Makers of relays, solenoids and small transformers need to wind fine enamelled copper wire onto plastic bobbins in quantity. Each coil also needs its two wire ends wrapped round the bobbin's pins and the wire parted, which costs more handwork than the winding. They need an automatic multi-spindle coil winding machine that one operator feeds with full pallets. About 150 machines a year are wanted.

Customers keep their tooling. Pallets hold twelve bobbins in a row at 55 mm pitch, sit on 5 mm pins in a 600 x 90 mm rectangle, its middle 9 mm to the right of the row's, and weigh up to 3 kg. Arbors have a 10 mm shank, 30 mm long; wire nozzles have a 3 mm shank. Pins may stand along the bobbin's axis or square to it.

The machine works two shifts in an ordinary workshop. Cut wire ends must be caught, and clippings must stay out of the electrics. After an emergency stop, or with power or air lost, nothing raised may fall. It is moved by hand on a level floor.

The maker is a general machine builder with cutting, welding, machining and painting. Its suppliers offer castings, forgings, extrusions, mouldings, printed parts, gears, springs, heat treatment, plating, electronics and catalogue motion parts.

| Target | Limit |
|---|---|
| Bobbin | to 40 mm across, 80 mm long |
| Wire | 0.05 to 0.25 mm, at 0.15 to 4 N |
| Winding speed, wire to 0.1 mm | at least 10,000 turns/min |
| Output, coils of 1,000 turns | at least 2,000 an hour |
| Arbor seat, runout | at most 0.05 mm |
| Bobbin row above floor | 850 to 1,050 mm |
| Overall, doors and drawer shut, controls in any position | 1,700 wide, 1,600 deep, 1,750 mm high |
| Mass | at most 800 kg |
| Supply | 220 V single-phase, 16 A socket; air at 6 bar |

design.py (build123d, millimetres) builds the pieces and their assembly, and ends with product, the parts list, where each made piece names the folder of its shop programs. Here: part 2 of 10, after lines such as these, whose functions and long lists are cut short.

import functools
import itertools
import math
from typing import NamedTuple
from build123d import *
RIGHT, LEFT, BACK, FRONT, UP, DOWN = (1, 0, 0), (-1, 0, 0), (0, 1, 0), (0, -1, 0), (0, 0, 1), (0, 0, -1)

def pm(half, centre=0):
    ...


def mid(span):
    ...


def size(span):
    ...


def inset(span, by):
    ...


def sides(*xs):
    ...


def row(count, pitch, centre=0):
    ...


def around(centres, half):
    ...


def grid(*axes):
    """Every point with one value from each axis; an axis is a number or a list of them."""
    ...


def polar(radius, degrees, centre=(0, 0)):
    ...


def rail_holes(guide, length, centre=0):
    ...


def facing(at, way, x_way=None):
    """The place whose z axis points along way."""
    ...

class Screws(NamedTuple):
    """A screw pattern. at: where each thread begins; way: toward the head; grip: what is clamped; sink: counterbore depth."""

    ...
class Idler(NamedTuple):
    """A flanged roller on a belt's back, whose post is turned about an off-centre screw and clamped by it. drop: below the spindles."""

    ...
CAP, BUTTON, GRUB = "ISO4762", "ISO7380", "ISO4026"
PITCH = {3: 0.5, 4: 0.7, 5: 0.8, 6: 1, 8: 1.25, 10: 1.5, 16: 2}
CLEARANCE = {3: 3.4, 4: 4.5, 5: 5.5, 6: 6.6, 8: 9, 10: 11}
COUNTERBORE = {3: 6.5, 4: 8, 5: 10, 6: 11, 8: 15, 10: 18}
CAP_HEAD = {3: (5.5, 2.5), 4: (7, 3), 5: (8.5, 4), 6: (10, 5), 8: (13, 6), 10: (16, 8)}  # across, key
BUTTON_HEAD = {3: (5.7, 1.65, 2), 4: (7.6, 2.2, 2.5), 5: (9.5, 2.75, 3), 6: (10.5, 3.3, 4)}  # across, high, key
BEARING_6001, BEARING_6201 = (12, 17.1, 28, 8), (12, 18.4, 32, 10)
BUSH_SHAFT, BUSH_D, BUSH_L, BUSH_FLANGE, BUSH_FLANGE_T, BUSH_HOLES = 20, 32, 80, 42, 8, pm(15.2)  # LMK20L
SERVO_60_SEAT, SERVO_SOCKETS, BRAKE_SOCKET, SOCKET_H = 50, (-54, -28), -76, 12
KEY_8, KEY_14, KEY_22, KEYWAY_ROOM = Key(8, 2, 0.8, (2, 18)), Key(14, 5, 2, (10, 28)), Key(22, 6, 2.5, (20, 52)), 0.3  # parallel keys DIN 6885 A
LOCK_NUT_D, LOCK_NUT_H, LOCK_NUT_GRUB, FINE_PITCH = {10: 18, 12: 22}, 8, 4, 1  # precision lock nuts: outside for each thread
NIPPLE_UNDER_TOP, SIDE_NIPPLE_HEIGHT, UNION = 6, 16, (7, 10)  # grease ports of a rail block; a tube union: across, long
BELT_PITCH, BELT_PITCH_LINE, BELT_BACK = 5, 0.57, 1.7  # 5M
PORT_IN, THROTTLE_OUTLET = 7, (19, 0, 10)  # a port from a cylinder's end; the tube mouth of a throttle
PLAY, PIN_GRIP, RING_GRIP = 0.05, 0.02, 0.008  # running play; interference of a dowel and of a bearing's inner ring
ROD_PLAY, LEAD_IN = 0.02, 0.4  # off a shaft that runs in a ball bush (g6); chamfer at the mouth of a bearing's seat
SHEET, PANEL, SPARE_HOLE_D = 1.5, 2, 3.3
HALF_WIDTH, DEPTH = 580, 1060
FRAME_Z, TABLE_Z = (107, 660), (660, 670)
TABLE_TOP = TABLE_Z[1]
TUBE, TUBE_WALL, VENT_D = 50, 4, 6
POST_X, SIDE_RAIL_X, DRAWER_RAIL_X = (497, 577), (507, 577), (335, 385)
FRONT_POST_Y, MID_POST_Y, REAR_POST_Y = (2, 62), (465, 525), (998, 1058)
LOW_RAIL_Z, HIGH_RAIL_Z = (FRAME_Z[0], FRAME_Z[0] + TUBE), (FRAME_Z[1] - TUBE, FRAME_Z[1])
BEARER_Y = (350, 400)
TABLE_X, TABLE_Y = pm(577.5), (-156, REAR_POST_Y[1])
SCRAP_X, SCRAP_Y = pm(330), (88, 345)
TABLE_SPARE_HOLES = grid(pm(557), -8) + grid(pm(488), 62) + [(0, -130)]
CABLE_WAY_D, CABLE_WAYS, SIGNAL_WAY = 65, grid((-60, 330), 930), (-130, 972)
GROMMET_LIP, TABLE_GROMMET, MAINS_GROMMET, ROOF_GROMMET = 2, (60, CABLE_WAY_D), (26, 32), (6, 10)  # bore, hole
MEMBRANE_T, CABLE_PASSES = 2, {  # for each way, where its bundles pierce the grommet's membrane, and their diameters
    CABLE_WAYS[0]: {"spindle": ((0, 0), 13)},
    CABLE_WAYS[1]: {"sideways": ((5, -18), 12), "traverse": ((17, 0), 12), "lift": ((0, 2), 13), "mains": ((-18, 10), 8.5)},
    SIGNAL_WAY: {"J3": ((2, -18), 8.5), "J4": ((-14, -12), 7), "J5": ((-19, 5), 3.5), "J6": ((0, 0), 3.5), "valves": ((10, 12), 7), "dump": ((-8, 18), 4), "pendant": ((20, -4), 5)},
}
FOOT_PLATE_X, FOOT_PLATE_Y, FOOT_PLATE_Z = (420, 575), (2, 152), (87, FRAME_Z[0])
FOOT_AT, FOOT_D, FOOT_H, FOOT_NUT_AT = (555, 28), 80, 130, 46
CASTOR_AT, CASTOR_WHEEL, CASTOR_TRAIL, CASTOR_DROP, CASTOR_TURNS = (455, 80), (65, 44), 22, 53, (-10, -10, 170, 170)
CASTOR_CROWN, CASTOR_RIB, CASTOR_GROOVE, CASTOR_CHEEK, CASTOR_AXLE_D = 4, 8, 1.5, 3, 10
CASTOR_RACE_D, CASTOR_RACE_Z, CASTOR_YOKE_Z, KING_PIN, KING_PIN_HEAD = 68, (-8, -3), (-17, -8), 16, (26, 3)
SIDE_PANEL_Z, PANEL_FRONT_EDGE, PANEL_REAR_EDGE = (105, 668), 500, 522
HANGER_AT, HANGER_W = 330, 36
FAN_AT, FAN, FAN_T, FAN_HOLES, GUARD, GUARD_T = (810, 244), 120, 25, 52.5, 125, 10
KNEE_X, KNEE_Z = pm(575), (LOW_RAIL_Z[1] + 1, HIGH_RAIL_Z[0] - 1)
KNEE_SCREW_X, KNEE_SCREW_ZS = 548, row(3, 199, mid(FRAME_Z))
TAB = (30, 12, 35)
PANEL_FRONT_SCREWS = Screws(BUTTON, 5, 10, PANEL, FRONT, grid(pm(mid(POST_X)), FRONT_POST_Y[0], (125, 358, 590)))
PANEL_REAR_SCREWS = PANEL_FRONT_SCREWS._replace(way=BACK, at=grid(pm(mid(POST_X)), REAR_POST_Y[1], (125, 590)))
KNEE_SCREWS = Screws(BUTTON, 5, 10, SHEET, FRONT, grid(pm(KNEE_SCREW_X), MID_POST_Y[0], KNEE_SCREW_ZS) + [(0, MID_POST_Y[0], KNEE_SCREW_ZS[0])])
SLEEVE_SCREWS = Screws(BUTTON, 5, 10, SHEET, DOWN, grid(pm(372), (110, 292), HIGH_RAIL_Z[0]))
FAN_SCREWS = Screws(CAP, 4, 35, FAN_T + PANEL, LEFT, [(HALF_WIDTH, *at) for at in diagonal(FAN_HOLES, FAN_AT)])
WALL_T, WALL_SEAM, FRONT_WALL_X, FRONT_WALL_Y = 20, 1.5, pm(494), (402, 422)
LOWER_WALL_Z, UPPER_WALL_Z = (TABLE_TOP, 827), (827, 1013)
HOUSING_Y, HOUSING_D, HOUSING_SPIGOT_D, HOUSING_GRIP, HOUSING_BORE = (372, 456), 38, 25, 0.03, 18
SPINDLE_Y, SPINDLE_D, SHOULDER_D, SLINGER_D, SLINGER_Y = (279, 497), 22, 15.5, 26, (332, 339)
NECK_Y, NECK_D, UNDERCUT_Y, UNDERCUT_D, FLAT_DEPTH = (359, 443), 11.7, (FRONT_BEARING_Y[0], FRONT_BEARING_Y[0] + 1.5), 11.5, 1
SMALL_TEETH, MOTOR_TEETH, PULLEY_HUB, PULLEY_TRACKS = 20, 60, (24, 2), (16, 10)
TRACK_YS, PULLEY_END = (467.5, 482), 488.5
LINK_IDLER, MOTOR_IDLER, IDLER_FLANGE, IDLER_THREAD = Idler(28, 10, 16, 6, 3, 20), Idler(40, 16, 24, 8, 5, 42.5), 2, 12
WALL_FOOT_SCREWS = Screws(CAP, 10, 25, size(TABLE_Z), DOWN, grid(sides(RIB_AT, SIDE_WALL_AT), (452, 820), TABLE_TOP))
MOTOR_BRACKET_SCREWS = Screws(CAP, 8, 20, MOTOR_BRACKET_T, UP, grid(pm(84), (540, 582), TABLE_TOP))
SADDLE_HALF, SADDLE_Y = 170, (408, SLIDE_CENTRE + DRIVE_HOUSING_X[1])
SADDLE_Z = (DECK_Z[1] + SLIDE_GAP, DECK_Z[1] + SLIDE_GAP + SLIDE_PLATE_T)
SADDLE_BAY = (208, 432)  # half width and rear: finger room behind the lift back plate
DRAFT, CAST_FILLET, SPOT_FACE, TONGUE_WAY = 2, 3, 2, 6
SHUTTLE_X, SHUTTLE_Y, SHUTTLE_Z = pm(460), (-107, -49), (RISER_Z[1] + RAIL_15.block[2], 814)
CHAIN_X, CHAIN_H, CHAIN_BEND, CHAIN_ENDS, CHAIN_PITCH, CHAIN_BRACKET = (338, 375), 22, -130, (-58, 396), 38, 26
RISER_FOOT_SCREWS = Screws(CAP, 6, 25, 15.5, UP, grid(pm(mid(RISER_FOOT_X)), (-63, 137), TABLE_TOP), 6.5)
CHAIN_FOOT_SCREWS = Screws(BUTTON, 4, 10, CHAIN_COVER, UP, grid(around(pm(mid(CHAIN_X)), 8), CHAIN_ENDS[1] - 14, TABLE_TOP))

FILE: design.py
# ---- Upper housing
COVER_X, COVER_Y, COVER_Z, COVER_RETURN, COVER_FOOT = (495, HALF_WIDTH), (400, DEPTH), (TABLE_TOP, 1316), 430, 552
LINTEL_EDGE = 1281
PORTAL_YS, PORTAL_TUBE, PORTAL_WALL, PORTAL_AT, PORTAL_FOOT_T = (535, 968), 40, 3, 520, 8
PORTAL_BEAM_Z = (COVER_Z[1] - PANEL - PORTAL_TUBE, COVER_Z[1] - PANEL)
PORTAL_BEAM_WALL, PORTAL_VENT_HEIGHT, PENDANT_PAD_Z = 5, 730, (1074, 1114)
TOP_RAIL_W, TOP_RAIL_CORNER, TOP_RAIL_CORE, TOP_RAIL_CELL = 40, 4, 6.8, (12.5, 17.5)  # stock profile 40 x 40 with four slots I8
TOP_RAIL_Z = (COVER_Z[1], COVER_Z[1] + TOP_RAIL_W)
SLOT_MOUTH, SLOT_LIP, SLOT_DEPTH, SLOT_W, SLOT_FLANK = 8.2, 4.5, 12.25, 20, 6  # slot I8
SLOT_NUT = (22, 14, 7)  # slot nut I8: long, wide, deep under the lips
GUIDE_Y, LOWER_GUIDE_RIM, UPPER_GUIDE_RIM, GUIDE_BAY_X = (402, 433), 1037, 1273, pm(SADDLE_BAY[0])
SCREEN_Y, SCREEN_Z, PLEATS, SCREEN_FRAME_T = (406, 426), (1019, 1276), 15, 5
SCREEN_POST_X, SCREEN_POST_Y, SCREEN_POST_TOP = (210, 259), (SADDLE_Y[0], SADDLE_Y[0] + 30), 1270
SERVICE_PANEL_Y, SERVICE_PANEL_TOP, REAR_COVER_X, REAR_COVER_Z = (1030, TABLE_Y[1]), 860, pm(525), (855, 1312)
REAR_VENT, REAR_VENTS = (100, 5), grid(row(5, 130), row(6, 16, 1200))
AIR_UNIT_AT, ISOLATOR_AT, INLET_AT, MANIFOLD_AT = (-330, 790), (330, 780), (430, 780), (-300, 980)
AIR_PORT, AIR_BORE = 27, 5.5  # the inlet's distance from the panel, and the clear bore
MAINS_ENTRY, LINK_TIE_AT, FEED_TIE_AT, ROOF_WAY = (38, 3), (380, 835), (275, 735), (420, 1030)
INLET_BOX, INLET_SHROUD, INLET_PIN_CIRCLE, INLET_PINS = (70, 60), (47.5, 37.9, 37), 17.5, {30: 5, 150: 5, 270: 7}  # IEC 60309, 16 A, 2P+E

PORTAL_SCREWS = Screws(CAP, 8, 16, PORTAL_FOOT_T, UP, grid(pm(PORTAL_AT), around(PORTAL_YS, 35), TABLE_TOP))
COVER_FOOT_SCREWS = Screws(BUTTON, 5, 10, PANEL, UP, grid(pm(564), (450, 890), TABLE_TOP))
TOP_RAIL_SCREWS = Screws(CAP, 5, 35, TOP_RAIL_W - SLOT_DEPTH + PANEL, UP, grid(row(3, 558), 0, PORTAL_BEAM_Z[1]), SLOT_DEPTH)  # the middle one goes through the roof
LOWER_GUIDE_SCREWS = Screws(BUTTON, 4, 8, SHEET, UP, grid(pm(300), mid(FRONT_WALL_Y), UPPER_WALL_Z[1]))
SCREEN_POST_SCREWS = Screws(BUTTON, 5, 12, PANEL, UP, grid(sides(220, 236), 428, SADDLE_Z[1]))
SCREEN_INNER_SCREWS = Screws(BUTTON, 4, 6, PANEL, LEFT, grid(SCREEN_POST_X[1], 419, pm(75, mid(SCREEN_Z))))
SCREEN_OUTER_SCREWS = Screws(BUTTON, 4, 6, PANEL, RIGHT, [(COVER_X[0], y, z) for _, y, z in SCREEN_INNER_SCREWS.at])
SERVICE_PANEL_SCREWS = Screws(BUTTON, 5, 10, PANEL, UP, grid(row(3, 450), 1042, TABLE_TOP))
REAR_COVER_SCREWS = Screws(BUTTON, 4, 8, SHEET, BACK, grid(pm(512), DEPTH, pm(205, mid(REAR_COVER_Z))))
SERVICE_UNIT_SCREWS = Screws(BUTTON, 5, 10, PANEL, FRONT, [(x, TABLE_Y[1], at[1]) for at in (AIR_UNIT_AT, ISOLATOR_AT, INLET_AT) for x in pm(25, at[0])])
MANIFOLD_SCREWS = Screws(CAP, 5, 30, 22, UP, grid(pm(100, MANIFOLD_AT[0]), MANIFOLD_AT[1], TABLE_TOP))

# ---- Pendant: x along its face from the pivot, y toward its back, z from its middle
PIVOT_AT, PENDANT_LEAN, PENDANT_POSE, PENDANT_RANGE = (598, 418, 1108), -7, -30, (0, 60)
PIVOT = Pos(PIVOT_AT) * Rot(PENDANT_LEAN, 0, 0)  # the arm rises toward the operator
PENDANT = PIVOT * Rot(0, 0, PENDANT_POSE)
PENDANT_ARM, PENDANT_ARM_Y, CLEVIS_EAR, CLEVIS_HALF, FRICTION_WASHER = 36, (-16, 144), 22, 14, 1.6
FRICTION_DISC_D, DISC_SPRINGS = 32, (8.2, 20, 2, 2.15)  # a nested pair: inside, outside, thickness, height when pressed to 2.6 kN
STOP_PIN_D, STOP_PIN_L, STOP_PIN_RADIUS, STOP_GROOVE = 6, 28, 12, (6.1, 5)
CASE_X, CASE_Y, CASE_Z = (53, 309), (-64, -CLEVIS_HALF), pm(108)
BEZEL, PICTURE, SCREEN_AT, BUTTON_ROW, BUTTON_PITCH = (222, 158), (170, 92), 17, -85, 89
PENDANT_GLAND_AT, CLEVIS_TAIL_X = (216, -44), (64, 114)
PENDANT_BACK_T, PENDANT_BACK_RIM = 3, 18

PENDANT_ARM_SCREWS = Screws(CAP, 8, 40, 27 + PANEL, RIGHT, grid(-PENDANT_ARM / 2 - PANEL, pm(11, 118), 0), 9)
CLEVIS_Z = pm(PENDANT_ARM / 2 + FRICTION_WASHER + CLEVIS_EAR)
PIVOT_SCREWS = Screws(CAP, 8, 100, size(CLEVIS_Z) + DISC_SPRINGS[3], UP, [(0, 0, CLEVIS_Z[0] - DISC_SPRINGS[3])])
CLEVIS_SCREWS = Screws(BUTTON, 5, 12, PENDANT_BACK_T, FRONT, grid(inset(CLEVIS_TAIL_X, 9), CASE_Y[1], pm(26)))
CASE_SCREWS = Screws(BUTTON, 3, 6, SHEET, DOWN, grid(pm(88, mid(CASE_X)), CASE_Y[1] - 12, CASE_Z[0] + SHEET))
CASE_EDGES = [Location(), Pos(2 * mid(CASE_X), 0, 0) * Rot(0, 180, 0)]

COVER_GLAND_AT, PENDANT_TIE_AT, PENDANT_CABLE_D = (610, 1130), (170, -80), 5

# ---- Tensioner box and take-up arms
BOX_X, BOX_Y, BOX_Z, BOX_FLOOR_T = pm(439), (432, 1030), (1365, 1544), 12
BOX_FLOOR_Z = (BOX_Z[0], BOX_Z[0] + BOX_FLOOR_T)
BOX_SLIT_Y, BOX_SLIT_ZS, WIRE_WINDOW_X = (531, 697), (1402, 1490), pm(292)
BOX_FOOT_X, BOX_FOOT_W, BOX_FOOT_TOP = (376, 468), 26, 1375
BRACE_AT, BRACE = (468, 1463), 16
WIRE_XS, WIRE_HEIGHT, PULLEY_OFFSET = row(16, 36), 1484, 8
EYELET_BAR_X, EYELET_BAR_Y, EYELET_BAR_Z, LEDGE = pm(344), (426, BOX_Y[0]), (1466, 1504), (397, 1472)
EYELET_D, GUIDE_PULLEY, GUIDE_HUB, GUIDE_AXLE_AT, GUIDE_AXLE_D, RIVET_HEAD = 6, (22, 7), (6, 9), (403, WIRE_HEIGHT), 3, (4.5, 1)
GUIDE_BRACKET_T, GUIDE_BRACKET_W, GUIDE_BRACKET_TOE, GUIDE_BRACKET_TOP = 2, 8, -17, 1492
TAKE_UP_AXIS, TAKE_UP_SHAFT_D, TAKE_UP_LEAN, TAKE_UP_SWING = (371, 1509), 12, 52, 40  # the swing stores 93 of wire
ARM_XS = [x - PULLEY_OFFSET for x in WIRE_XS]  # each beside its wire
END_BLOCK_X, END_BLOCK_Y, END_BLOCK_Z, STANDOFF_HEIGHT = (322, 342), pm(10, TAKE_UP_AXIS[0]), (1479, 1518), 1488
SHAFT_TANG_X, SHAFT_TANG_H, SHAFT_RUN_OUT = (END_BLOCK_X[0], END_BLOCK_X[0] + 3), 9, 3  # two flats keep the shaft from turning
STANDOFF_W, STANDOFF_COLLAR_Y, STANDOFF_SLIT, STEM_D = 22, (416, EYELET_BAR_Y[0]), 2, 12
ARM_BLOCK_X, ARM_BLOCK_Y, ARM_BEVELS, ARM_ROD_AT = pm(5.5), (-23, 11), (11, 21), -17.5  # bevels: under the tail, over the nose
ARM_BLOCK_Z, ARM_ROD_Z, ARM_ROD_D, ARM_EYE = (-16, 26), (10, 122), 4, (6, 7, 5)  # along the arm; eye: across, long, the axle's tail
ARM_SIDE_HOLE_D, ARM_SIDE_HOLE_AT = 3, (-9, 17)
ARM_DOG, ARM_DOG_AT, DOG_SLOT_W, DOG_SLOT_FLOOR = (2, 2.5), -2, 2.5, 2.3  # the stop screw's dog point: across, long
DOG_SLOT_Z = [  # from the shaft's axis: where the dog meets the slot's edges at both ends of the swing
    polar(TAKE_UP_SHAFT_D / 2, TAKE_UP_LEAN - 90 + turn + side * math.degrees(math.asin(ARM_DOG[0] / TAKE_UP_SHAFT_D)))[1] for turn, side in ((0, -1), (TAKE_UP_SWING, 1))
]
ARM_POCKET_X, ARM_POCKET_D, ARM_NOTCH, ARM_NOTCHES = (1.5, ARM_BLOCK_X[1]), 18, (2.5, 12), (180, 240, 300)  # notch: wide, reach
COIL_WIRE, COIL_RADIUS, COIL_PITCH, COIL_BEND, COIL_TIPS, COIL_PRELOAD = 0.8, 7.5, 0.9, 1.6, (4, 11.5), 40  # tips: radii of the legs' ends
COIL_WRAP = 4 * 360 + TAKE_UP_LEAN + ARM_NOTCHES[0]  # degrees from the leg in the shaft to the leg in the arm
COIL_ANCHOR_AT, COIL_ANCHOR_D = 6.2, 1.2
BRAKE_ROWS, BRAKE_WHEEL, BRAKE_GROOVE = (870, 940), (34, 10), (3, 6, 2)  # groove: deep, at its mouth, at its root
BRAKE_CASE_D, BRAKE_CASE_Z, BRAKE_DIAL, BRAKE_TICKS = 60, (1408, 1476), (64, 12), 24
BRAKE_SHAFT_D, BRAKE_ROTOR, BRAKE_STEM_D = 6, (50, 3), 20
BRAKE_FOOT_D, BRAKE_FOOT_Z = 8, (BOX_FLOOR_Z[1] - 11, BOX_FLOOR_Z[1])
HATCH_X, HATCH_Y, LID_LAP, LID_PLAY, LID_GRIP = pm(260), (450, 1008), 15, 1, (100, 28)
ENTRY_BAR_Y, ENTRY_BAR_Z, WIPER_X, WIPER_Y, WIPER_T = (1012, 1028), (1458, 1472), pm(240), (992, 1010), 4
WIRE_SENSOR_X, WIRE_SENSOR_Z, SENSOR_TIE_AT = pm(235), (ENTRY_BAR_Z[1], 1496), 330

BOX_FOOT_SCREWS = Screws(CAP, 6, 30, BOX_FOOT_TOP - TOP_RAIL_Z[1], UP, grid(pm(457), 0, TOP_RAIL_Z[1]))
BOX_FLOOR_SCREWS = Screws(CAP, 6, 20, BOX_FLOOR_T, UP, grid(pm(405), 0, BOX_Z[0]))
BOX_FRONT_SCREWS = Screws(BUTTON, 4, 10, SHEET, FRONT, grid(row(6, 150), BOX_Y[0] + SHEET, mid(BOX_FLOOR_Z)))
BOX_SIDE_SCREWS = Screws(BUTTON, 4, 10, SHEET, RIGHT, [(BOX_X[1] - SHEET, *at) for at in (*grid((467, 487), mid(BOX_FLOOR_Z)), BRACE_AT, (mid(ENTRY_BAR_Y), mid(ENTRY_BAR_Z)))])
BOX_LEFT_SCREWS = BOX_SIDE_SCREWS._replace(way=LEFT, at=[(-x, y, z) for x, y, z in BOX_SIDE_SCREWS.at])
STANDOFF_SCREWS = Screws(CAP, 6, 16, size(EYELET_BAR_Y) + SHEET, BACK, grid(pm(mid(END_BLOCK_X)), EYELET_BAR_Y[0], STANDOFF_HEIGHT))
END_BLOCK_SCREWS = Screws(CAP, 6, 25, 14, FRONT, grid(pm(mid(END_BLOCK_X)), END_BLOCK_Y[1], STANDOFF_HEIGHT), 6)
STEM_SCREWS = Screws(CAP, 4, 20, STANDOFF_W / 2, LEFT, grid(pm(mid(END_BLOCK_X)), LEDGE[0] + 6, EYELET_BAR_Z[1] - 5))
TAKE_UP_SHAFT_SCREWS = Screws(CAP, 6, 25, 11, RIGHT, [(SHAFT_TANG_X[1], *TAKE_UP_AXIS)], 6)
ARM_STOP_SCREW = Screws(BUTTON, 3, 12, 0, DOWN, [(ARM_DOG_AT, 0, ARM_BLOCK_Z[0])])
GUIDE_BRACKET_SCREWS = Screws(CAP, 3, 8, GUIDE_BRACKET_T, UP, grid([x - 12.5 for x in WIRE_XS], GUIDE_AXLE_AT[0], LEDGE[1]))
WIPER_SCREWS = Screws(BUTTON, 4, 20, 2 * WIPER_T + 3, UP, grid(row(3, 228), mid(WIPER_Y), WIRE_HEIGHT - WIPER_T))
WIRE_SENSOR_SCREWS = Screws(CAP, 4, 35, size(WIRE_SENSOR_Z), UP, grid(inset(WIRE_SENSOR_X, 15), mid(ENTRY_BAR_Y), ENTRY_BAR_Z[1]))

# ---- Control cabinet, behind the knee panel
MOUNTING_PLATE_X, MOUNTING_PLATE_Y, MOUNTING_PLATE_Z = pm(565), (MID_POST_Y[1], MID_POST_Y[1] + 4), (168, 598)
SPINDLE_DRIVE, SLIDE_DRIVE, CONTROLLER, MAINS_FILTER = (85, 180, 160), (45, 150, 160), (190, 60, 120), (60, 45, 100)  # wide, deep, high
UPPER_ROW, DUCT_ROW, LOWER_ROW, FIN_PITCH = 485, 345, 245, 8
SPINDLE_DRIVE_AT, SLIDE_DRIVE_XS, CONTROLLER_AT, FILTER_AT = 400, row(3, 70, 230), -30, 420
BOARD, BOARD_CORNER, BOARD_AT, BOARD_LIFT = (200, 100, 1.6), 2, -290, 10
BOARD_HOLES, TERMINAL_ROW, BOARD_SOCKET_AT = grid(pm(BOARD[0] / 2 - 5), pm(BOARD[1] / 2 - 5)), 35, (-38, -27)
DIN_RAIL_X, DUCT_X, DUCT_PITCH, POWER_LANE, CONTROL_LANE = (-425, 375), pm(450), 30, 553, 575
DUCT_SLOTS = row(30, DUCT_PITCH)
BREAKER, CONTACTOR, SAFETY_RELAY, BRAKE_RELAY, SUPPLY = (36, 75, 85), (45, 95, 78), (22.5, 115, 100), (16, 90, 80), (40, 115, 125)
TERMINAL_COUNT, TERMINAL_PITCH = 64, 5.2
TERMINALS = (TERMINAL_COUNT * TERMINAL_PITCH, 50, 60)
BREAKER_AT, CONTACTOR_XS, SLIDE_BREAKER_AT, SUPPLY_BREAKER_AT, SUPPLY_AT = 345, (285, 225), 165, 105, 30
TERMINALS_AT, SAFETY_RELAY_AT, BRAKE_RELAY_AT = -167, -375, -405

MOUNTING_PLATE_SCREWS = Screws(CAP, 5, 10, size(MOUNTING_PLATE_Y), BACK, grid(pm(KNEE_SCREW_X), MID_POST_Y[1], KNEE_SCREW_ZS[::2]))
DEVICE_SCREWS = Screws(
    BUTTON, 4, 8, 4, BACK,
    grid((SPINDLE_DRIVE_AT, *SLIDE_DRIVE_XS), MOUNTING_PLATE_Y[1], pm(SPINDLE_DRIVE[2] / 2 + 7, UPPER_ROW))
    + grid(CONTROLLER_AT, MOUNTING_PLATE_Y[1], pm(CONTROLLER[2] / 2 + 7, UPPER_ROW))
    + grid(FILTER_AT, MOUNTING_PLATE_Y[1], pm(MAINS_FILTER[2] / 2 + 7, LOWER_ROW)),
)
DIN_RAIL_SCREWS = Screws(BUTTON, 4, 6, 1, BACK, grid(row(3, 385, mid(DIN_RAIL_X)), MOUNTING_PLATE_Y[1], LOWER_ROW))
DUCT_SCREWS = Screws(BUTTON, 4, 6, 2, BACK, grid(row(3, 420), MOUNTING_PLATE_Y[1], DUCT_ROW))
BOARD_SCREWS = Screws(BUTTON, 3, 16, BOARD_LIFT + BOARD[2], BACK, [(BOARD_AT + x, MOUNTING_PLATE_Y[1], UPPER_ROW + z) for x, z in BOARD_HOLES])
EARTH_PAD, EARTH_LUG_T, DOOR_BOND_AT = (16, 2), 1, (440, 1018, 330)
EARTH_STUDS = {  # where each is welded, the way it points, and the way its wire leaves
    "floor": ((90, 600, LOW_RAIL_Z[1] + SHEET), UP, LEFT),
    "plate": ((-110, MOUNTING_PLATE_Y[1], 180), BACK, RIGHT),
    "left post": ((-POST_X[0], *DOOR_BOND_AT[1:]), RIGHT, DOWN),
    "right post": ((POST_X[0], *DOOR_BOND_AT[1:]), LEFT, DOWN),
    "left door": ((-DOOR_BOND_AT[0], DEPTH - SHEET, DOOR_BOND_AT[2]), FRONT, DOWN),
    "right door": ((DOOR_BOND_AT[0], DEPTH - SHEET, DOOR_BOND_AT[2]), FRONT, DOWN),
    "table": ((60, 1015, TABLE_TOP), UP, LEFT),
    "service panel": ((-30, TABLE_Y[1] - PANEL, 760), FRONT, DOWN),
}

# ---- Hoses and cables
VALVES = ("tilt trim", "tilt", "swing", "shift", "raise", "push", "approach", "grip", "advance")  # from the left
VALVE_XS, VALVE_PORTS, VALVE_ROWS, VALVE_MOUTH = row(len(VALVES), 20), {"B": -5, "A": 5}, {-1: 6, 1: 16}, -36  # a row for each side
CHECKED_VALVES, CHECK_PLATE_H = ("tilt trim", "tilt", "swing", "raise"), 16  # pilot checks hold these loads up when the air is dumped, unless the valves return meanwhile
HOSE_D, TIE_MOUNT_H, MANIFOLD_INLET, MANIFOLD_SOCKET = 4, 6, (-116, 0, 12), (118, 0, 50)
LEAD_D = 3.5
MOTOR_CABLES = {SPINDLE_DRIVE: (1, 7.5), SLIDE_DRIVE: (0.5, 6.2)}  # mm2, across
SHUTTLE_TIES = ((335, -68, 60), (398, -72, 0))  # x, y, turn
HEAD_TIE_XS, APPROACH_TIE_AT = (125, 380), (386.5, -128)
SHIFT_TIES, RAISE_TIE_HEIGHT, APPROACH_REED_TIE = grid((-185, -108), SHUTTLE_Y[0], 803), 775, -237
HEADSTOCK_TIE, LEFT_TRUNK_TIE, RIGHT_TRUNK_TIE, PENDANT_TABLE_TIE, PENDANT_POST_TIE = (330, 620), (-300, 830), (20, 875), (140, 992), 900
TRUNK_MID_TIE, CHAIN_MID_TIE, CLAMP_MID_TIE, HEAD_TRUNK_TIE = (-315, 725), (343, 530), (277, 530), (-30, 852)
HOSE_GATE_XS, TABLE_TIE_Y, CHAIN_TIE_Y, CHEEK_TIE_AT = (225, mid(CHAIN_X)), 440, CHAIN_ENDS[0] + 10, (322, 806)
RAM_HOSE_WAY, RAM_HOSE_TIES, RAM_CABLE_TIE = (115, 1145), ((120, 430), (160, 735)), (100, 735)
STANCHION_AT, STANCHION, STANCHION_TOP, STANCHION_TIE = (420, 930), 16, 998, 990
FLOOR_TIE_AT, SENSOR_POST_TIES = (310, 760), (1180, 860)
VALVE_OHMS = 230
POWER_GROUPS, CONTROL_GROUPS = row(6, -DUCT_PITCH, -90), row(5, -DUCT_PITCH, -255)  # the terminals' groups, each under a slot of the duct
DATA_PAIR = ("DATA_A", "DATA_B")
PENDANT_NETS = {  # pair by pair: where each core ends in the pendant and in the cabinet
    **dict.fromkeys(("24V", "GND"), ("screen", "controller")),
    **dict.fromkeys(("START", "START_LAMP"), ("start", "controller")),
    "RESET": ("reset", "contactor 1"),
    "RESET_LAMP": ("reset", "controller"),
    **dict.fromkeys(("S11", "S12", "S21", "S22"), ("stop", "relay")),
    **dict.fromkeys(DATA_PAIR, ("screen", "controller")),
}
VALVE_NETS = [valve.upper().replace(" ", "_") for valve in VALVES]
REED_NETS = {name: ["+24V", f"{name.upper()}_BACK", f"{name.upper()}_OUT"] for name in ("approach", "push", "raise", "advance", "shift", "swing", "tilt")}
BOARD_PLUGS = {  # x of the first pin, and the nets
    "J1": (30, ["24V", "GND"]),
    "J2": (53, [*VALVE_NETS, "+24V"]),
    "J3": (-88, REED_NETS["approach"] + REED_NETS["push"] + REED_NETS["raise"] + REED_NETS["advance"]),
    "J4": (-39, REED_NETS["shift"] + REED_NETS["swing"]),
    "J5": (-13, REED_NETS["tilt"]),
    "J6": (9, ["+24V", "WIRE", "GND"]),
}


# ---- Features. A section square to x is drawn in (y, z), to y in (x, z), to z in (x, y).
CUT = Mode.SUBTRACT
WAY = {"x": RIGHT, "y": BACK, "z": UP}


def section_plane(axis, at):
    return {"x": Plane.YZ.offset(at), "y": Plane.XZ.offset(-at), "z": Plane.XY.offset(at)}[axis]


def block(xs, ys, zs, mode=Mode.ADD):
    with Locations((mid(xs), mid(ys), mid(zs))):
        Box(abs(size(xs)), abs(size(ys)), abs(size(zs)), mode=mode)


def slab(axis, span, us, vs, radius, mode=Mode.ADD):
    """A rectangle with round corners, extruded."""
    with BuildSketch(section_plane(axis, span[0])) as section, Locations((mid(us), mid(vs))):
        RectangleRounded(abs(size(us)), abs(size(vs)), radius)
    extrude(section.sketch, size(span), WAY[axis], mode=mode)


def prism(axis, span, corners, mode=Mode.ADD):
    """An outline of corners (u, v) or (u, v, radius), extruded."""
    with BuildSketch(section_plane(axis, span[0])) as section:
        Polygon(*[c[:2] for c in corners], align=None)
        for u, v, radius in (c for c in corners if len(c) == 3):
            fillet(section.vertices().sort_by_distance((u, v, 0))[0], radius)
    extrude(section.sketch, size(span), WAY[axis], mode=mode)


def boss(axis, span, d, at=(0, 0), mode=Mode.ADD):
    with BuildSketch(section_plane(axis, span[0])) as section, Locations(*(at if isinstance(at, list) else [at])):
        Circle(d / 2)
    extrude(section.sketch, size(span), WAY[axis], mode=mode)


def bore(axis, span, d, at=(0, 0)):
    boss(axis, span, d, at, CUT)


def hexagon(axis, span, flats, at=(0, 0), mode=Mode.ADD):
    with BuildSketch(section_plane(axis, span[0])) as section, Locations(at):
        RegularPolygon(flats / 2, 6, major_radius=False)
    extrude(section.sketch, size(span), WAY[axis], mode=mode)


def turned(axis, profile, at=(0, 0), mode=Mode.ADD):
    """A profile of (radius, place along the axis), revolved."""
    origin = section_plane(axis, 0).from_local_coords(at)
    radial = Vector(BACK if axis == "x" else RIGHT)
    with BuildSketch(Plane(origin, radial, radial.cross(Vector(WAY[axis])))) as section:
        Polygon(*profile, align=None)
    revolve(section.sketch, Axis(origin, WAY[axis]), mode=mode)


def drilled(axis, span, d, places):
    """Blind holes from the span's first end, with the drill's point."""
    mouth, floor = span
    for at in places:
        turned(axis, [(0, mouth), (d / 2, mouth), (d / 2, floor), (0, floor + math.copysign(0.3 * d, size(span)))], at, CUT)


def bearing_seat(axis, span, d, at):
    """A bore with a lead-in at its mouth, which is the span's second end."""
    floor, mouth = span
    turned(axis, [(0, floor), (d / 2, floor), (d / 2, mouth - math.copysign(LEAD_IN, size(span))), (d / 2 + LEAD_IN, mouth), (0, mouth)], at, CUT)


def cast_pocket(ys, xs, zs):
    """A hollow that opens toward the front, drawn at its floor, with draft and fillets."""
    with BuildPart() as hollow:
        with BuildSketch(section_plane("y", ys[1])), Locations((mid(xs), mid(zs))):
            RectangleRounded(abs(size(xs)), size(zs), 2 * CAST_FILLET)
        extrude(amount=size(ys), taper=-DRAFT)
        fillet(hollow.faces().sort_by(Axis.Y)[-1].edges(), CAST_FILLET)
    add(hollow.part, mode=CUT)


def tube(axis, span, us, vs, wall):
    slab(axis, span, us, vs, 2 * wall)
    slab(axis, span, (us[0] + wall, us[1] - wall), (vs[0] + wall, vs[1] - wall), wall, CUT)


def vent(underside, at):
    """Lets the air out of a tube that welding closes"""
    bore("z", (underside, underside + TUBE_WALL), VENT_D, at)


def beside(path, distance):
    """The line that runs at a distance to the left of a path."""
    normals = [Vector(a[1] - b[1], b[0] - a[0]).normalized() for a, b in zip(path, path[1:])]
    shifts = [(m + n) * (distance / (1 + m.dot(n))) for m, n in zip(normals[:1] + normals, normals + normals[-1:])]
    return [(u + shift.X, v + shift.Y) for (u, v), shift in zip(path, shifts)]


def folded(axis, span, path, thickness, radius=None):
    """Sheet that lies to the left of a path, bent at each corner to an inside radius, as a rule one thickness."""
    near, far, radius = list(path), beside(path, thickness), radius or thickness
    for k, (a, b, c) in enumerate(zip(path, path[1:], path[2:]), 1):
        turns_left = (b[0] - a[0]) * (c[1] - b[1]) > (b[1] - a[1]) * (c[0] - b[0])
        near[k] += (radius + thickness * turns_left,)
        far[k] += (radius + thickness * (not turns_left),)
    prism(axis, span, near + far[::-1])


@functools.cache
def screw_hole(standard, d, length, grip, sink):
    """Counterbore, clearance hole, thread two pitches past the tip, and the tap drill two pitches further."""
    tapped_to = grip - length - 2 * PITCH[d]
    with BuildPart() as hole:
        if standard == GRUB:
            boss("z", (-length - 1, sink), d)
        else:
            boss("z", (tapped_to, 0), d)
            boss("z", (tapped_to - 2 * PITCH[d], tapped_to), round(d - PITCH[d], 1))
            boss("z", (0, grip), CLEARANCE[d])
            if sink:
                boss("z", (grip, grip + sink), COUNTERBORE[d])
    return hole.part


def holes(*patterns, frame=Location()):
    """What a piece has of each screw pattern: clearance where it is clamped, thread where it takes the screw."""
    for screws in patterns:
        hole = screw_hole(*screws[:4], screws.sink)
        with Locations(*[frame * facing(at, screws.way) for at in screws.at]):
            add(hole, mode=CUT)


def tapped_through(axis, span, *patterns):
    """The threads of screw patterns in a plate that is tapped right through."""
    for screws in patterns:
        places = [tuple(section_plane(axis, 0).to_local_coords(Vector(at)))[:2] for at in screws.at]
        bore(axis, span, screws.d, places)


def tie_holes(axis, span, places, across):
    """Two holes for a cable tie at each place; across: from the place to one of them."""
    bore(axis, span, 6, [(u + side * across[0], v + side * across[1]) for u, v in places for side in (-1, 1)])


def thread(axis, span, d, at=(0, 0), pitch=None, male=False):
    return [
        {"male": male, "d": d, "pitch": pitch or PITCH[d], **{end: section_plane(axis, s).from_local_coords(p) for end, s in zip(("from", "to"), span)}}
        for p in (at if isinstance(at, list) else [at])
    ]


def tapped(axis, span, d, at=(0, 0), pitch=None):
    bore(axis, span, d, at)
    return thread(axis, span, d, at, pitch)


def stud(axis, span, d, at=(0, 0), pitch=None):
    boss(axis, span, d, at)
    return thread(axis, span, d, at, pitch, male=True)


def done(builder, threads=(), datum=Vector()):
    """A piece that stands around its own origin, with its threads."""
    piece = builder.part
    piece.datum = datum
    piece.threads = [{**t, "from": tuple(t["from"] - datum), "to": tuple(t["to"] - datum)} for t in threads]
    return piece


def centred(builder, threads=()):
    """A piece drawn from the machine's sizes gets its origin in the middle of its underside; datum is where that lies in the machine."""
    box = builder.part.bounding_box()
    datum = Vector(round(box.center().X, 1), round(box.center().Y, 1), round(box.min.Z, 1))
    with BuildPart() as piece, Locations(-datum):
        add(builder.part)
    return done(piece, threads, datum)


def other_hand(piece):
    with BuildPart() as p:
        with Locations(piece.datum):
            add(piece)
        mirror(about=Plane.YZ, mode=Mode.REPLACE)
    return centred(p)

# ---- Standard parts
@functools.cache
def make_screw(standard, d, length):
    with BuildPart() as p:
        boss("z", (-length, 0), d)
        if standard == CAP:
            across, key = CAP_HEAD[d]
            turned("z", [(0, 0), (across / 2, 0), (across / 2, 0.9 * d), (0.45 * across, d), (0, d)])
            hexagon("z", (0.45 * d, d), key, mode=CUT)
        elif standard == BUTTON:
            across, high, key = BUTTON_HEAD[d]
            turned("z", [(0, 0), (across / 2, 0), (across / 2, 0.15 * high), (0.42 * across, 0.55 * high), (0.22 * across, high), (0, high)])
            hexagon("z", (0.4 * high, high), key, mode=CUT)
        else:
            hexagon("z", (-d / 2, 0), d / 2, mode=CUT)
    return done(p)


def make_nut(d, flats, high):
    with BuildPart() as p:
        hexagon("z", (0, high), flats)
        rim = [(flats / 2, 0), (0.6 * flats, 0.13 * high), (0.6 * flats, 0.87 * high), (flats / 2, high)]
        turned("z", [(d / 2, 0), *rim, (d / 2, high)], mode=Mode.INTERSECT)
    return done(p)


def make_lock_nut(d):
    """Two opposed set screws press brass pads into the shaft's thread; they are drawn fast in the nut"""
    radius, zs, middle = LOCK_NUT_D[d] / 2, (0, LOCK_NUT_H), (0, LOCK_NUT_H / 2)
    with BuildPart() as p:
        boss("z", zs, 2 * radius)
        chamfer(p.edges().filter_by(GeomType.CIRCLE), 0.5)
        for side in (-1, 1):
            block(pm(1.5), pm(2, side * radius), zs, CUT)  # for a hook spanner
            bore("x", pm(0.5, side * radius), LOCK_NUT_GRUB, middle)
            hexagon("x", pm(2, side * radius), LOCK_NUT_GRUB / 2, middle, CUT)
        threads = tapped("z", zs, d, pitch=FINE_PITCH)
    return done(p, threads)


def make_ring(inside, outside, length):
    with BuildPart() as p:
        boss("z", (0, length), outside)
        bore("z", (0, length), inside)
    return done(p)


def make_pin(d, length):
    with BuildPart() as p:
        boss("z", (0, length), d)
        chamfer(p.edges().filter_by(GeomType.CIRCLE), d / 10)
    return done(p)


def make_spring_pin(d, length):
    """As it sits in its hole, whose wall it presses on."""
    with BuildPart() as p:
        boss("z", pm(length / 2), d + PIN_GRIP)
        chamfer(p.edges().filter_by(GeomType.CIRCLE), d / 10)
        bore("z", pm(length / 2), 0.6 * d)
        block((0, d), pm(d / 20), pm(length / 2), CUT)
    return done(p)


def rail_section(guide, play=0):
    half, waist, high = guide.width / 2 + play, 0.325 * guide.width + play, guide.height
    flank = [(half, 0), (half, 0.3 * high), (waist, 0.45 * high), (waist, 0.6 * high), (half, 0.75 * high), (half, high + play)]
    return flank + [(-u, v) for u, v in flank[::-1]]


def make_rail(guide, length):
    d, counterbore, seat = guide.hole
    with BuildPart() as p:
        prism("x", pm(length / 2), rail_section(guide))
        bore("z", (0, seat), d, grid(rail_holes(guide, length), 0))
        bore("z", (seat, guide.height), counterbore, grid(rail_holes(guide, length), 0))
    return done(p)


def grease_nipple(axis, seat, at, way=-1):
    """It stands on a face that looks against the axis, or along it."""
    hexagon(axis, (seat - way, seat + 2 * way), 6, at)
    turned(axis, [(r, seat + way * out) for r, out in ((0, 0), (1.6, 0), (1.6, 3.5), (2.5, 4.5), (1.2, 6.5), (0, 6.5))], at)


def make_rail_block(guide, grease=None):
    (length, width, top), (along, across, d) = guide.block, guide.bolts
    with BuildPart() as p:
        block(pm(0.33 * length), pm(width / 2), (4.5, top))
        slab("x", pm(length / 2), pm(width / 2 - 0.5), (4.5, top - 1), 1.5)  # end caps and wipers
        prism("x", pm(length / 2), rail_section(guide, PLAY), CUT)
        if grease == "end nipple":
            grease_nipple("x", -length / 2, (0, top - NIPPLE_UNDER_TOP))
        elif grease == "side nipple":
            grease_nipple("y", -width / 2, (0, SIDE_NIPPLE_HEIGHT))
        elif grease == "small nipple":
            hexagon("x", (-length / 2, -length / 2 - 4.5), 4, (0, top - NIPPLE_UNDER_TOP / 2 - 0.5))
        elif grease == "tube":
            hexagon("x", (-length / 2, -length / 2 - UNION[1]), UNION[0], (0, top - NIPPLE_UNDER_TOP))
        threads = tapped("z", (top, top - 1.6 * d), d, grid(pm(along / 2), pm(across / 2)))
    return done(p, threads)


def make_ball_bush():
    with BuildPart() as p:
        slab("z", (0, BUSH_FLANGE_T), pm(BUSH_FLANGE / 2), pm(BUSH_FLANGE / 2), 5)
        boss("z", (BUSH_FLANGE_T - BUSH_L, 0), BUSH_D)
        bore("z", (-BUSH_L, BUSH_FLANGE_T), BUSH_SHAFT)
        bore("z", (0, BUSH_FLANGE_T), CLEARANCE[5], grid(BUSH_HOLES, BUSH_HOLES))
    return done(p)


def make_servo_case(flange, length, spigot, shaft, bolts, bolt_d, flange_t, brake=False):
    """Flange face at z = 0, body below it; the body's corners are cut away for the screws."""
    half, land = flange / 2, 0.18 * flange
    octagon = [(half, -land), (half, land), (land, half), (-land, half), (-half, land), (-half, -land), (-land, -half), (land, -half)]
    with BuildPart() as p:
        slab("z", (-flange_t, 0), pm(half), pm(half), 4)
        prism("z", (20 - length, -flange_t), octagon)
        boss("z", (-length, 20 - length), 0.85 * flange)  # encoder
        block((half, half + SOCKET_H), pm(9), inset(SERVO_SOCKETS, -10))  # power and encoder sockets
        if brake:
            boss("x", (half, half + SOCKET_H), 12, (0, BRAKE_SOCKET))
        boss("z", (0, spigot[1]), spigot[0])
        bore("z", (-flange_t, 0), bolt_d, bolts)
        bore("z", (-40, spigot[1]), shaft + 2 * PLAY)
    return done(p)


def make_servo_shaft(d, length, key=None):
    with BuildPart() as p:
        boss("z", (PLAY - 40, length), d)
        if key:
            with BuildSketch(Plane.YZ), Locations((0, mid(key.span))):
                SlotOverall(size(key.span), key.width, rotation=90)
            extrude(amount=d / 2 + key.proud)
    return done(p)


def make_key(key):
    with BuildPart() as p:
        with BuildSketch(Plane.YZ.offset(key.shaft / 2 + key.proud)), Locations((0, mid(key.span))):
            SlotOverall(size(key.span), key.width, rotation=90)
        extrude(amount=-key.width)
    return done(p)


def pulley_radius(teeth):
    return BELT_PITCH * teeth / math.tau - BELT_PITCH_LINE


def pulley_teeth(teeth, zs):
    with BuildSketch(Plane.XY.offset(zs[0])) as section:
        Circle(pulley_radius(teeth))
        with PolarLocations(pulley_radius(teeth) - 0.55, teeth):
            Circle(1.55, mode=CUT)
    extrude(section.sketch, size(zs), UP)


def make_pulley(teeth, key, hub, track, grub_d):
    """A keyed 5M pulley: hub (d, length) from z = 0, then the track between its flanges."""
    flange = 1.5
    zs = (hub[1], hub[1] + track + 2 * flange)
    with BuildPart() as p:
        pulley_teeth(teeth, zs)
        for span in zip(zs, inset(zs, flange)):
            boss("z", span, 2 * pulley_radius(teeth) + 5)
        boss("z", (0, hub[1]), hub[0])
        bore("z", (0, zs[1]), key.shaft)
        block((0, key.shaft / 2 + key.proud + KEYWAY_ROOM), pm(key.width / 2), (0, zs[1]), CUT)
        threads = tapped("x", (hub[0] / 2, key.shaft / 2 - 1), grub_d, (0, hub[1] / 2 + 0.5))
    return done(p, threads)


def make_spindle_pulley():
    """It has no flanges, so that the belts slide on from behind; its bore has the spindle's flat."""
    shaft, length = BEARING_6201[0], PULLEY_END - HOUSING_Y[1]
    with BuildPart() as p:
        pulley_teeth(SMALL_TEETH, (PULLEY_HUB[1], length))
        boss("z", (1, PULLEY_HUB[1]), PULLEY_HUB[0])
        boss("z", (0, 1), SHOULDER_D)  # bears on the inner ring
        bore("z", (0, length), shaft - RING_GRIP)  # a light press, so that it runs true
        block((shaft / 2 - FLAT_DEPTH, shaft / 2), pm(shaft / 3), (0, length))
    return done(p)


def make_idler(idler, track_at):
    """Its post stands on z = 0, its screw toward +x. The roller runs on sealed ball bearings, and is drawn fast on the post"""
    track, screw, (head, key) = pm(idler.track / 2, track_at - FRONT_WALL_Y[1]), (idler.throw, 0), CAP_HEAD[idler.screw]
    top = track[1] + 7
    with BuildPart() as p:
        boss("z", (0, top), idler.post)
        hexagon("z", (top - 5, top), idler.post + 3)
        boss("z", track, idler.d)
        for span in zip(track, inset(track, -1)):
            boss("z", span, idler.d + 2 * IDLER_FLANGE)
        boss("z", (top, top + idler.screw), head, screw)
        hexagon("z", (top + idler.screw / 2, top + idler.screw), key, screw, CUT)
        threads = stud("z", (0, -IDLER_THREAD), idler.screw, screw)
    return done(p, threads)


def make_belt(wheels, width):
    """A belt round wheels (x, y, teeth or an idler), listed anticlockwise; its teeth are left out"""
    with BuildPart() as p:
        with BuildSketch():
            for extra, mode in ((BELT_BACK, Mode.ADD), (0, CUT)):
                circles = [((x, y), extra + (-wheel.d / 2 - BELT_BACK if isinstance(wheel, Idler) else pulley_radius(wheel))) for x, y, wheel in wheels]
                runs = []
                for (a, ra), (b, rb) in zip(circles, circles[1:] + circles[:1]):
                    angle = math.degrees(math.atan2(b[1] - a[1], b[0] - a[0]) - math.acos((ra - rb) / math.dist(a, b)))
                    runs.append((polar(ra, angle, a), polar(rb, angle, b)))
                with BuildLine():
                    for (start, end), (onward, _) in zip(runs, runs[1:] + runs[:1]):
                        TangentArc(end, onward, tangent=Line(start, end) % 1)
                make_face(mode=mode)
        extrude(amount=width / 2, both=True)
    return done(p)


def chamber(air):
    bore("z", (-air.cap - air.piston - air.stroke, -air.cap), air.bore)
    bore("z", (-air.cap, 20), air.rod + 2 * PLAY)


def port_heights(air):
    return (-PORT_IN, PORT_IN - air.length)


def make_compact_case(air):
    """A compact cylinder: front face at z = 0, ports on +x, two switch grooves on each side, corner holes tapped from both ends."""
    half, (square, d) = air.side / 2, air.bolts
    corners = grid(pm(square / 2), pm(square / 2))
    with BuildPart() as p:
        with BuildSketch():
            RectangleRounded(air.side, air.side, 4)
            with PolarLocations(half, 4), GridLocations(0, 12, 1, 2):
                SlotOverall(8, 3, mode=CUT)
        extrude(amount=-air.length)
        bore("z", (-air.length, 5 - air.length), d + 3.5, corners)
        bore("z", (-air.length, 0), d - PITCH[d], corners)
        chamber(air)
        threads = tapped("z", (0, -12), d, corners) + tapped("x", (half, half - 5), 5, grid(0, port_heights(air)))
        threads += tapped("z", (5 - air.length, 18 - air.length), d, corners)
        bore("z", (-air.length, 1 - air.length), air.bore)
    return done(p, threads)


def make_piston_rod(air):
    """Drawn in, in the frame of its case."""
    with BuildPart() as p:
        boss("z", (-air.cap - air.stroke - air.piston, -air.cap - air.stroke), air.bore - 2 * PLAY)
        boss("z", (-air.cap - air.stroke, air.out), air.rod)
        if air.thread:
            d, pitch, length = air.thread
            threads = stud("z", (air.out, air.out + length), d, pitch=pitch)
        else:
            threads = []
            chamfer(p.edges().sort_by(Axis.Z)[-1], air.rod / 6)
    return done(p, threads)


@functools.cache
def make_throttle():
    """An elbow speed controller: M5 stud below z = 0, push-in mouth toward +x."""
    reach, _, high = THROTTLE_OUTLET
    with BuildPart() as p:
        hexagon("z", (0, 4), 8)
        boss("z", (4, 16), 10)
        boss("x", (0, reach), 9, (0, high))
        hexagon("z", (16, 19), 7)
        boss("z", (19, 24), 3)
        boss("z", (24, 28), 6)
        threads = stud("z", (0, -4), 5)
    return done(p, threads)


def throttles(air, frames, outlet, heights=None):
    return [frame * facing((air.side / 2, 0, z), RIGHT, outlet) for frame in frames for z in heights or port_heights(air)]


# ---- Base
def make_corner_post():
    with BuildPart() as p:
        tube("z", FRAME_Z, POST_X, FRONT_POST_Y, TUBE_WALL)
        holes(PANEL_FRONT_SCREWS)
    return centred(p)


def make_middle_post():
    with BuildPart() as p:
        tube("z", FRAME_Z, POST_X, MID_POST_Y, TUBE_WALL)
        holes(KNEE_SCREWS, MOUNTING_PLATE_SCREWS)
    return centred(p)


def make_cross_rail():
    with BuildPart() as p:
        tube("x", pm(POST_X[0]), (0, TUBE), (0, TUBE), TUBE_WALL)
        vent(0, (0, TUBE / 2))
    return done(p)


def make_front_side_rail():
    with BuildPart() as p:
        tube("y", (FRONT_POST_Y[1], MID_POST_Y[0]), SIDE_RAIL_X, LOW_RAIL_Z, TUBE_WALL)
        vent(LOW_RAIL_Z[0], (mid(SIDE_RAIL_X), mid((FRONT_POST_Y[1], MID_POST_Y[0]))))
    return centred(p)


def make_rear_side_rail():
    with BuildPart() as p:
        tube("y", (MID_POST_Y[1], REAR_POST_Y[0]), SIDE_RAIL_X, LOW_RAIL_Z, TUBE_WALL)
        vent(LOW_RAIL_Z[0], (mid(SIDE_RAIL_X), mid((MID_POST_Y[1], REAR_POST_Y[0]))))
    return centred(p)


def make_bearer():
    with BuildPart() as p:
        tube("x", pm(SIDE_RAIL_X[0]), BEARER_Y, HIGH_RAIL_Z, TUBE_WALL)
        vent(HIGH_RAIL_Z[0], (0, mid(BEARER_Y)))
    return centred(p)


def make_drawer_bearer():
    with BuildPart() as p:
        tube("y", (FRONT_POST_Y[0] + TUBE, BEARER_Y[0]), DRAWER_RAIL_X, HIGH_RAIL_Z, TUBE_WALL)
        holes(SLEEVE_SCREWS)
    return centred(p)


def make_foot_plate():
    with BuildPart() as p:
        slab("z", FOOT_PLATE_Z, FOOT_PLATE_X, FOOT_PLATE_Y, 6)
        threads = tapped("z", FOOT_PLATE_Z, 16, [FOOT_AT, CASTOR_AT])
    return centred(p, threads)


def make_frame_tab():
    width, thick, high = TAB
    with BuildPart() as p:
        prism("y", (0, thick), [(-width / 2, 0), (width / 2, 0), (width / 2, high, 4), (-width / 2, high, 4)])
        bore("y", (0, thick), KNEE_SCREWS.d, (0, KNEE_SCREW_ZS[0] - LOW_RAIL_Z[1]))  # M5
    return done(p)


def make_cabinet_floor():
    with BuildPart() as p:
        zs = (LOW_RAIL_Z[1], LOW_RAIL_Z[1] + SHEET)
        block(pm(POST_X[0] - 8), (mid(MID_POST_Y), mid(REAR_POST_Y)), zs)
        block(pm(SIDE_RAIL_X[0] + 20), (MID_POST_Y[1] + 8, REAR_POST_Y[0] - 8), zs)
        tie_holes("z", zs, [FLOOR_TIE_AT], (8, 0))
    return centred(p)


def make_table():
    with BuildPart() as p:
        slab("z", TABLE_Z, TABLE_X, TABLE_Y, 5)
        slab("z", TABLE_Z, SCRAP_X, SCRAP_Y, 6, CUT)
        bore("z", TABLE_Z, CABLE_WAY_D, [*CABLE_WAYS, SIGNAL_WAY])
        bore("z", TABLE_Z, 5, TABLE_SPARE_HOLES)
        for side in (-1, 1):
            tie_holes("z", TABLE_Z, [(side * x, y) for x, y in (*grid(HOSE_GATE_XS, TABLE_TIE_Y), HEADSTOCK_TIE, CHAIN_MID_TIE)], (10, 0))
            tie_holes("z", TABLE_Z, [(side * CLAMP_MID_TIE[0], CLAMP_MID_TIE[1])], (8, -side * 6))
        tie_holes("z", TABLE_Z, [LEFT_TRUNK_TIE, TRUNK_MID_TIE], (10, 0))
        tie_holes("z", TABLE_Z, [RIGHT_TRUNK_TIE, HEAD_TRUNK_TIE, PENDANT_TABLE_TIE], (0, 10))
        holes(WALL_FOOT_SCREWS)
        tapped_through("z", TABLE_Z, MOTOR_BRACKET_SCREWS, RISER_FOOT_SCREWS, CHAIN_FOOT_SCREWS, PORTAL_SCREWS)
        tapped_through("z", TABLE_Z, COVER_FOOT_SCREWS, SERVICE_PANEL_SCREWS, MANIFOLD_SCREWS)
    return centred(p)


def make_grommet(bore_d, hole, plate):
    inside, groove, half = bore_d / 2, hole / 2, plate / 2
    lip = [(groove, half), (groove + GROMMET_LIP, half), (groove, half + GROMMET_LIP), (inside + 1, half + GROMMET_LIP), (inside, half)]
    with BuildPart() as p:
        turned("z", lip + [(r, -z) for r, z in lip[::-1]])
    return done(p)


def make_table_grommet(way):
    """Its membrane closes round each bundle. It is slit from the rim, so that cables with plugs can be laid in; the shut slits are left out"""
    with BuildPart() as p:
        add(make_grommet(*TABLE_GROMMET, size(TABLE_Z)))
        boss("z", pm(MEMBRANE_T / 2), mid(TABLE_GROMMET))
        for at, d in CABLE_PASSES[way].values():
            bore("z", pm(MEMBRANE_T / 2), d, at)
    return done(p)


def make_foot():
    with BuildPart() as p:
        radius = FOOT_D / 2
        turned("z", [(0, 0), (radius - 1, 0), (radius - 1, 6), (radius, 6), (radius, 19), (14, 36), (0, 36)])
        hexagon("z", (36, 43), 17)
        threads = stud("z", (43, FOOT_H), 16)
    return done(p, threads)


def make_castor_stem():
    """Stem, upper race and king pin, about which the fork swivels."""
    head, high = KING_PIN_HEAD
    with BuildPart() as p:
        boss("z", CASTOR_RACE_Z, CASTOR_RACE_D)
        chamfer(p.edges().sort_by(Axis.Z)[-1], 2)
        hexagon("z", (CASTOR_RACE_Z[1], 0), 24)
        boss("z", CASTOR_YOKE_Z, KING_PIN)
        boss("z", (CASTOR_YOKE_Z[0], CASTOR_YOKE_Z[0] + high), head)
        threads = stud("z", (0, size(FOOT_PLATE_Z)), 16)
    return done(p, threads)


def make_castor_fork():
    (low, top), (head, high), (y, z) = CASTOR_YOKE_Z, KING_PIN_HEAD, (-CASTOR_TRAIL, -CASTOR_DROP)
    inner, race = CASTOR_WHEEL[1] / 2 + 0.5, CASTOR_RACE_D / 2
    outer = inner + CASTOR_CHEEK
    with BuildPart() as p:
        prism("x", pm(outer), [(y - 4, low + CASTOR_CHEEK), (race - 16, low + CASTOR_CHEEK), (race - 16, low - 10, 10), (y + 10, z - 12, 10), (y - 14, z - 12, 10)])
        boss("z", (low, top - PLAY), CASTOR_RACE_D)
        block(pm(inner), pm(2 * race), (z - race, low), CUT)
        bore("z", CASTOR_YOKE_Z, KING_PIN + 2 * PLAY)
        bore("z", (low, low + high + PLAY), head + 1)
        boss("x", pm(outer), CASTOR_AXLE_D, (y, z))
        hexagon("x", (outer, outer + CASTOR_CHEEK), 16, (y, z))  # the axle bolt's head
    return done(p)


def make_castor_wheel():
    """Two crowned halves and a running rib between them."""
    radius, half, rib = CASTOR_WHEEL[0] / 2, CASTOR_WHEEL[1] / 2, CASTOR_RIB / 2
    axle, groove, root = (0, -CASTOR_TRAIL, -CASTOR_DROP), rib + CASTOR_GROOVE, radius - CASTOR_GROOVE
    hub, crest, edge = CASTOR_AXLE_D / 2 + PLAY, (groove, radius - 0.5), (half, radius - CASTOR_CROWN)
    with BuildPart() as p:
        with BuildSketch(Plane(axle)) as section:
            with BuildLine():
                Polyline(edge, (half, hub), (0, hub), (0, radius), (rib, radius), (rib, root), (groove, root), crest)
                RadiusArc(crest, edge, 2 * radius)
            make_face()
            fillet(section.vertices().sort_by_distance((*edge, 0))[0], 3)
            mirror(about=Plane.YZ)
        revolve(axis=Axis(axle, RIGHT))
    return done(p)


def make_right_side_panel():
    with BuildPart() as p:
        folded("z", SIDE_PANEL_Z, [(PANEL_FRONT_EDGE, 0), (HALF_WIDTH, 0), (HALF_WIDTH, DEPTH), (PANEL_REAR_EDGE, DEPTH)], PANEL)
        block((0, HALF_WIDTH), (0, 3 * PANEL), (TABLE_Z[0] - 1, TABLE_TOP), CUT)  # the table passes over the front flange
        bore("x", (HALF_WIDTH - PANEL, HALF_WIDTH), FAN - 5, FAN_AT)
        bore("x", (HALF_WIDTH - PANEL, HALF_WIDTH), CLEARANCE[FAN_SCREWS.d], grid(*[pm(FAN_HOLES, at) for at in FAN_AT]))
        holes(PANEL_FRONT_SCREWS, PANEL_REAR_SCREWS)
    return centred(p)


def make_left_side_panel():
    return other_hand(make_right_side_panel())


def make_panel_hanger():
    inside, seat = HALF_WIDTH - PANEL, LOW_RAIL_Z[1]
    with BuildPart() as p:
        folded("y", pm(HANGER_W / 2), [(inside - 28, seat), (inside, seat), (inside, seat + 18)], PANEL)
    return centred(p)


def make_fan():
    with BuildPart() as p:
        slab("z", (0, FAN_T), pm(FAN / 2), pm(FAN / 2), 6)
        bore("z", (0, FAN_T), FAN - 5)
        boss("z", (1, FAN_T), 42)
        with Locations((0, 0, FAN_T - 1.5)), PolarLocations(39, 4):
            Box(40, 4, 3)  # struts
        with Locations((0, 0, 11)), PolarLocations(36, 7):
            Box(36, 24, 1.2, rotation=(40, 0, 0))  # blades
        bore("z", (0, FAN_T), CLEARANCE[4], grid(pm(FAN_HOLES), pm(FAN_HOLES)))
    return done(p)


def make_fan_guard():
    with BuildPart() as p:
        slab("z", (0, GUARD_T), pm(GUARD / 2), pm(GUARD / 2), 5)
        chamfer(p.edges().group_by(Axis.Z)[-1], 1.5)
        bore("z", (0, GUARD_T - 3), FAN - 5)
        with BuildSketch():
            for radius in range(56, 10, -8):
                Circle(radius)
                Circle(radius - 5, mode=CUT)
            for angle in (45, 135):
                Rectangle(GUARD, 4, rotation=angle, mode=CUT)
        extrude(amount=GUARD_T, mode=CUT)
        threads = tapped("z", (0, GUARD_T - 1), 4, grid(pm(FAN_HOLES), pm(FAN_HOLES)))
    return done(p, threads)


def make_knee_panel():
    with BuildPart() as p:
        slab("y", (MID_POST_Y[0] - SHEET, MID_POST_Y[0]), KNEE_X, KNEE_Z, 2)
        holes(KNEE_SCREWS)
    return centred(p)
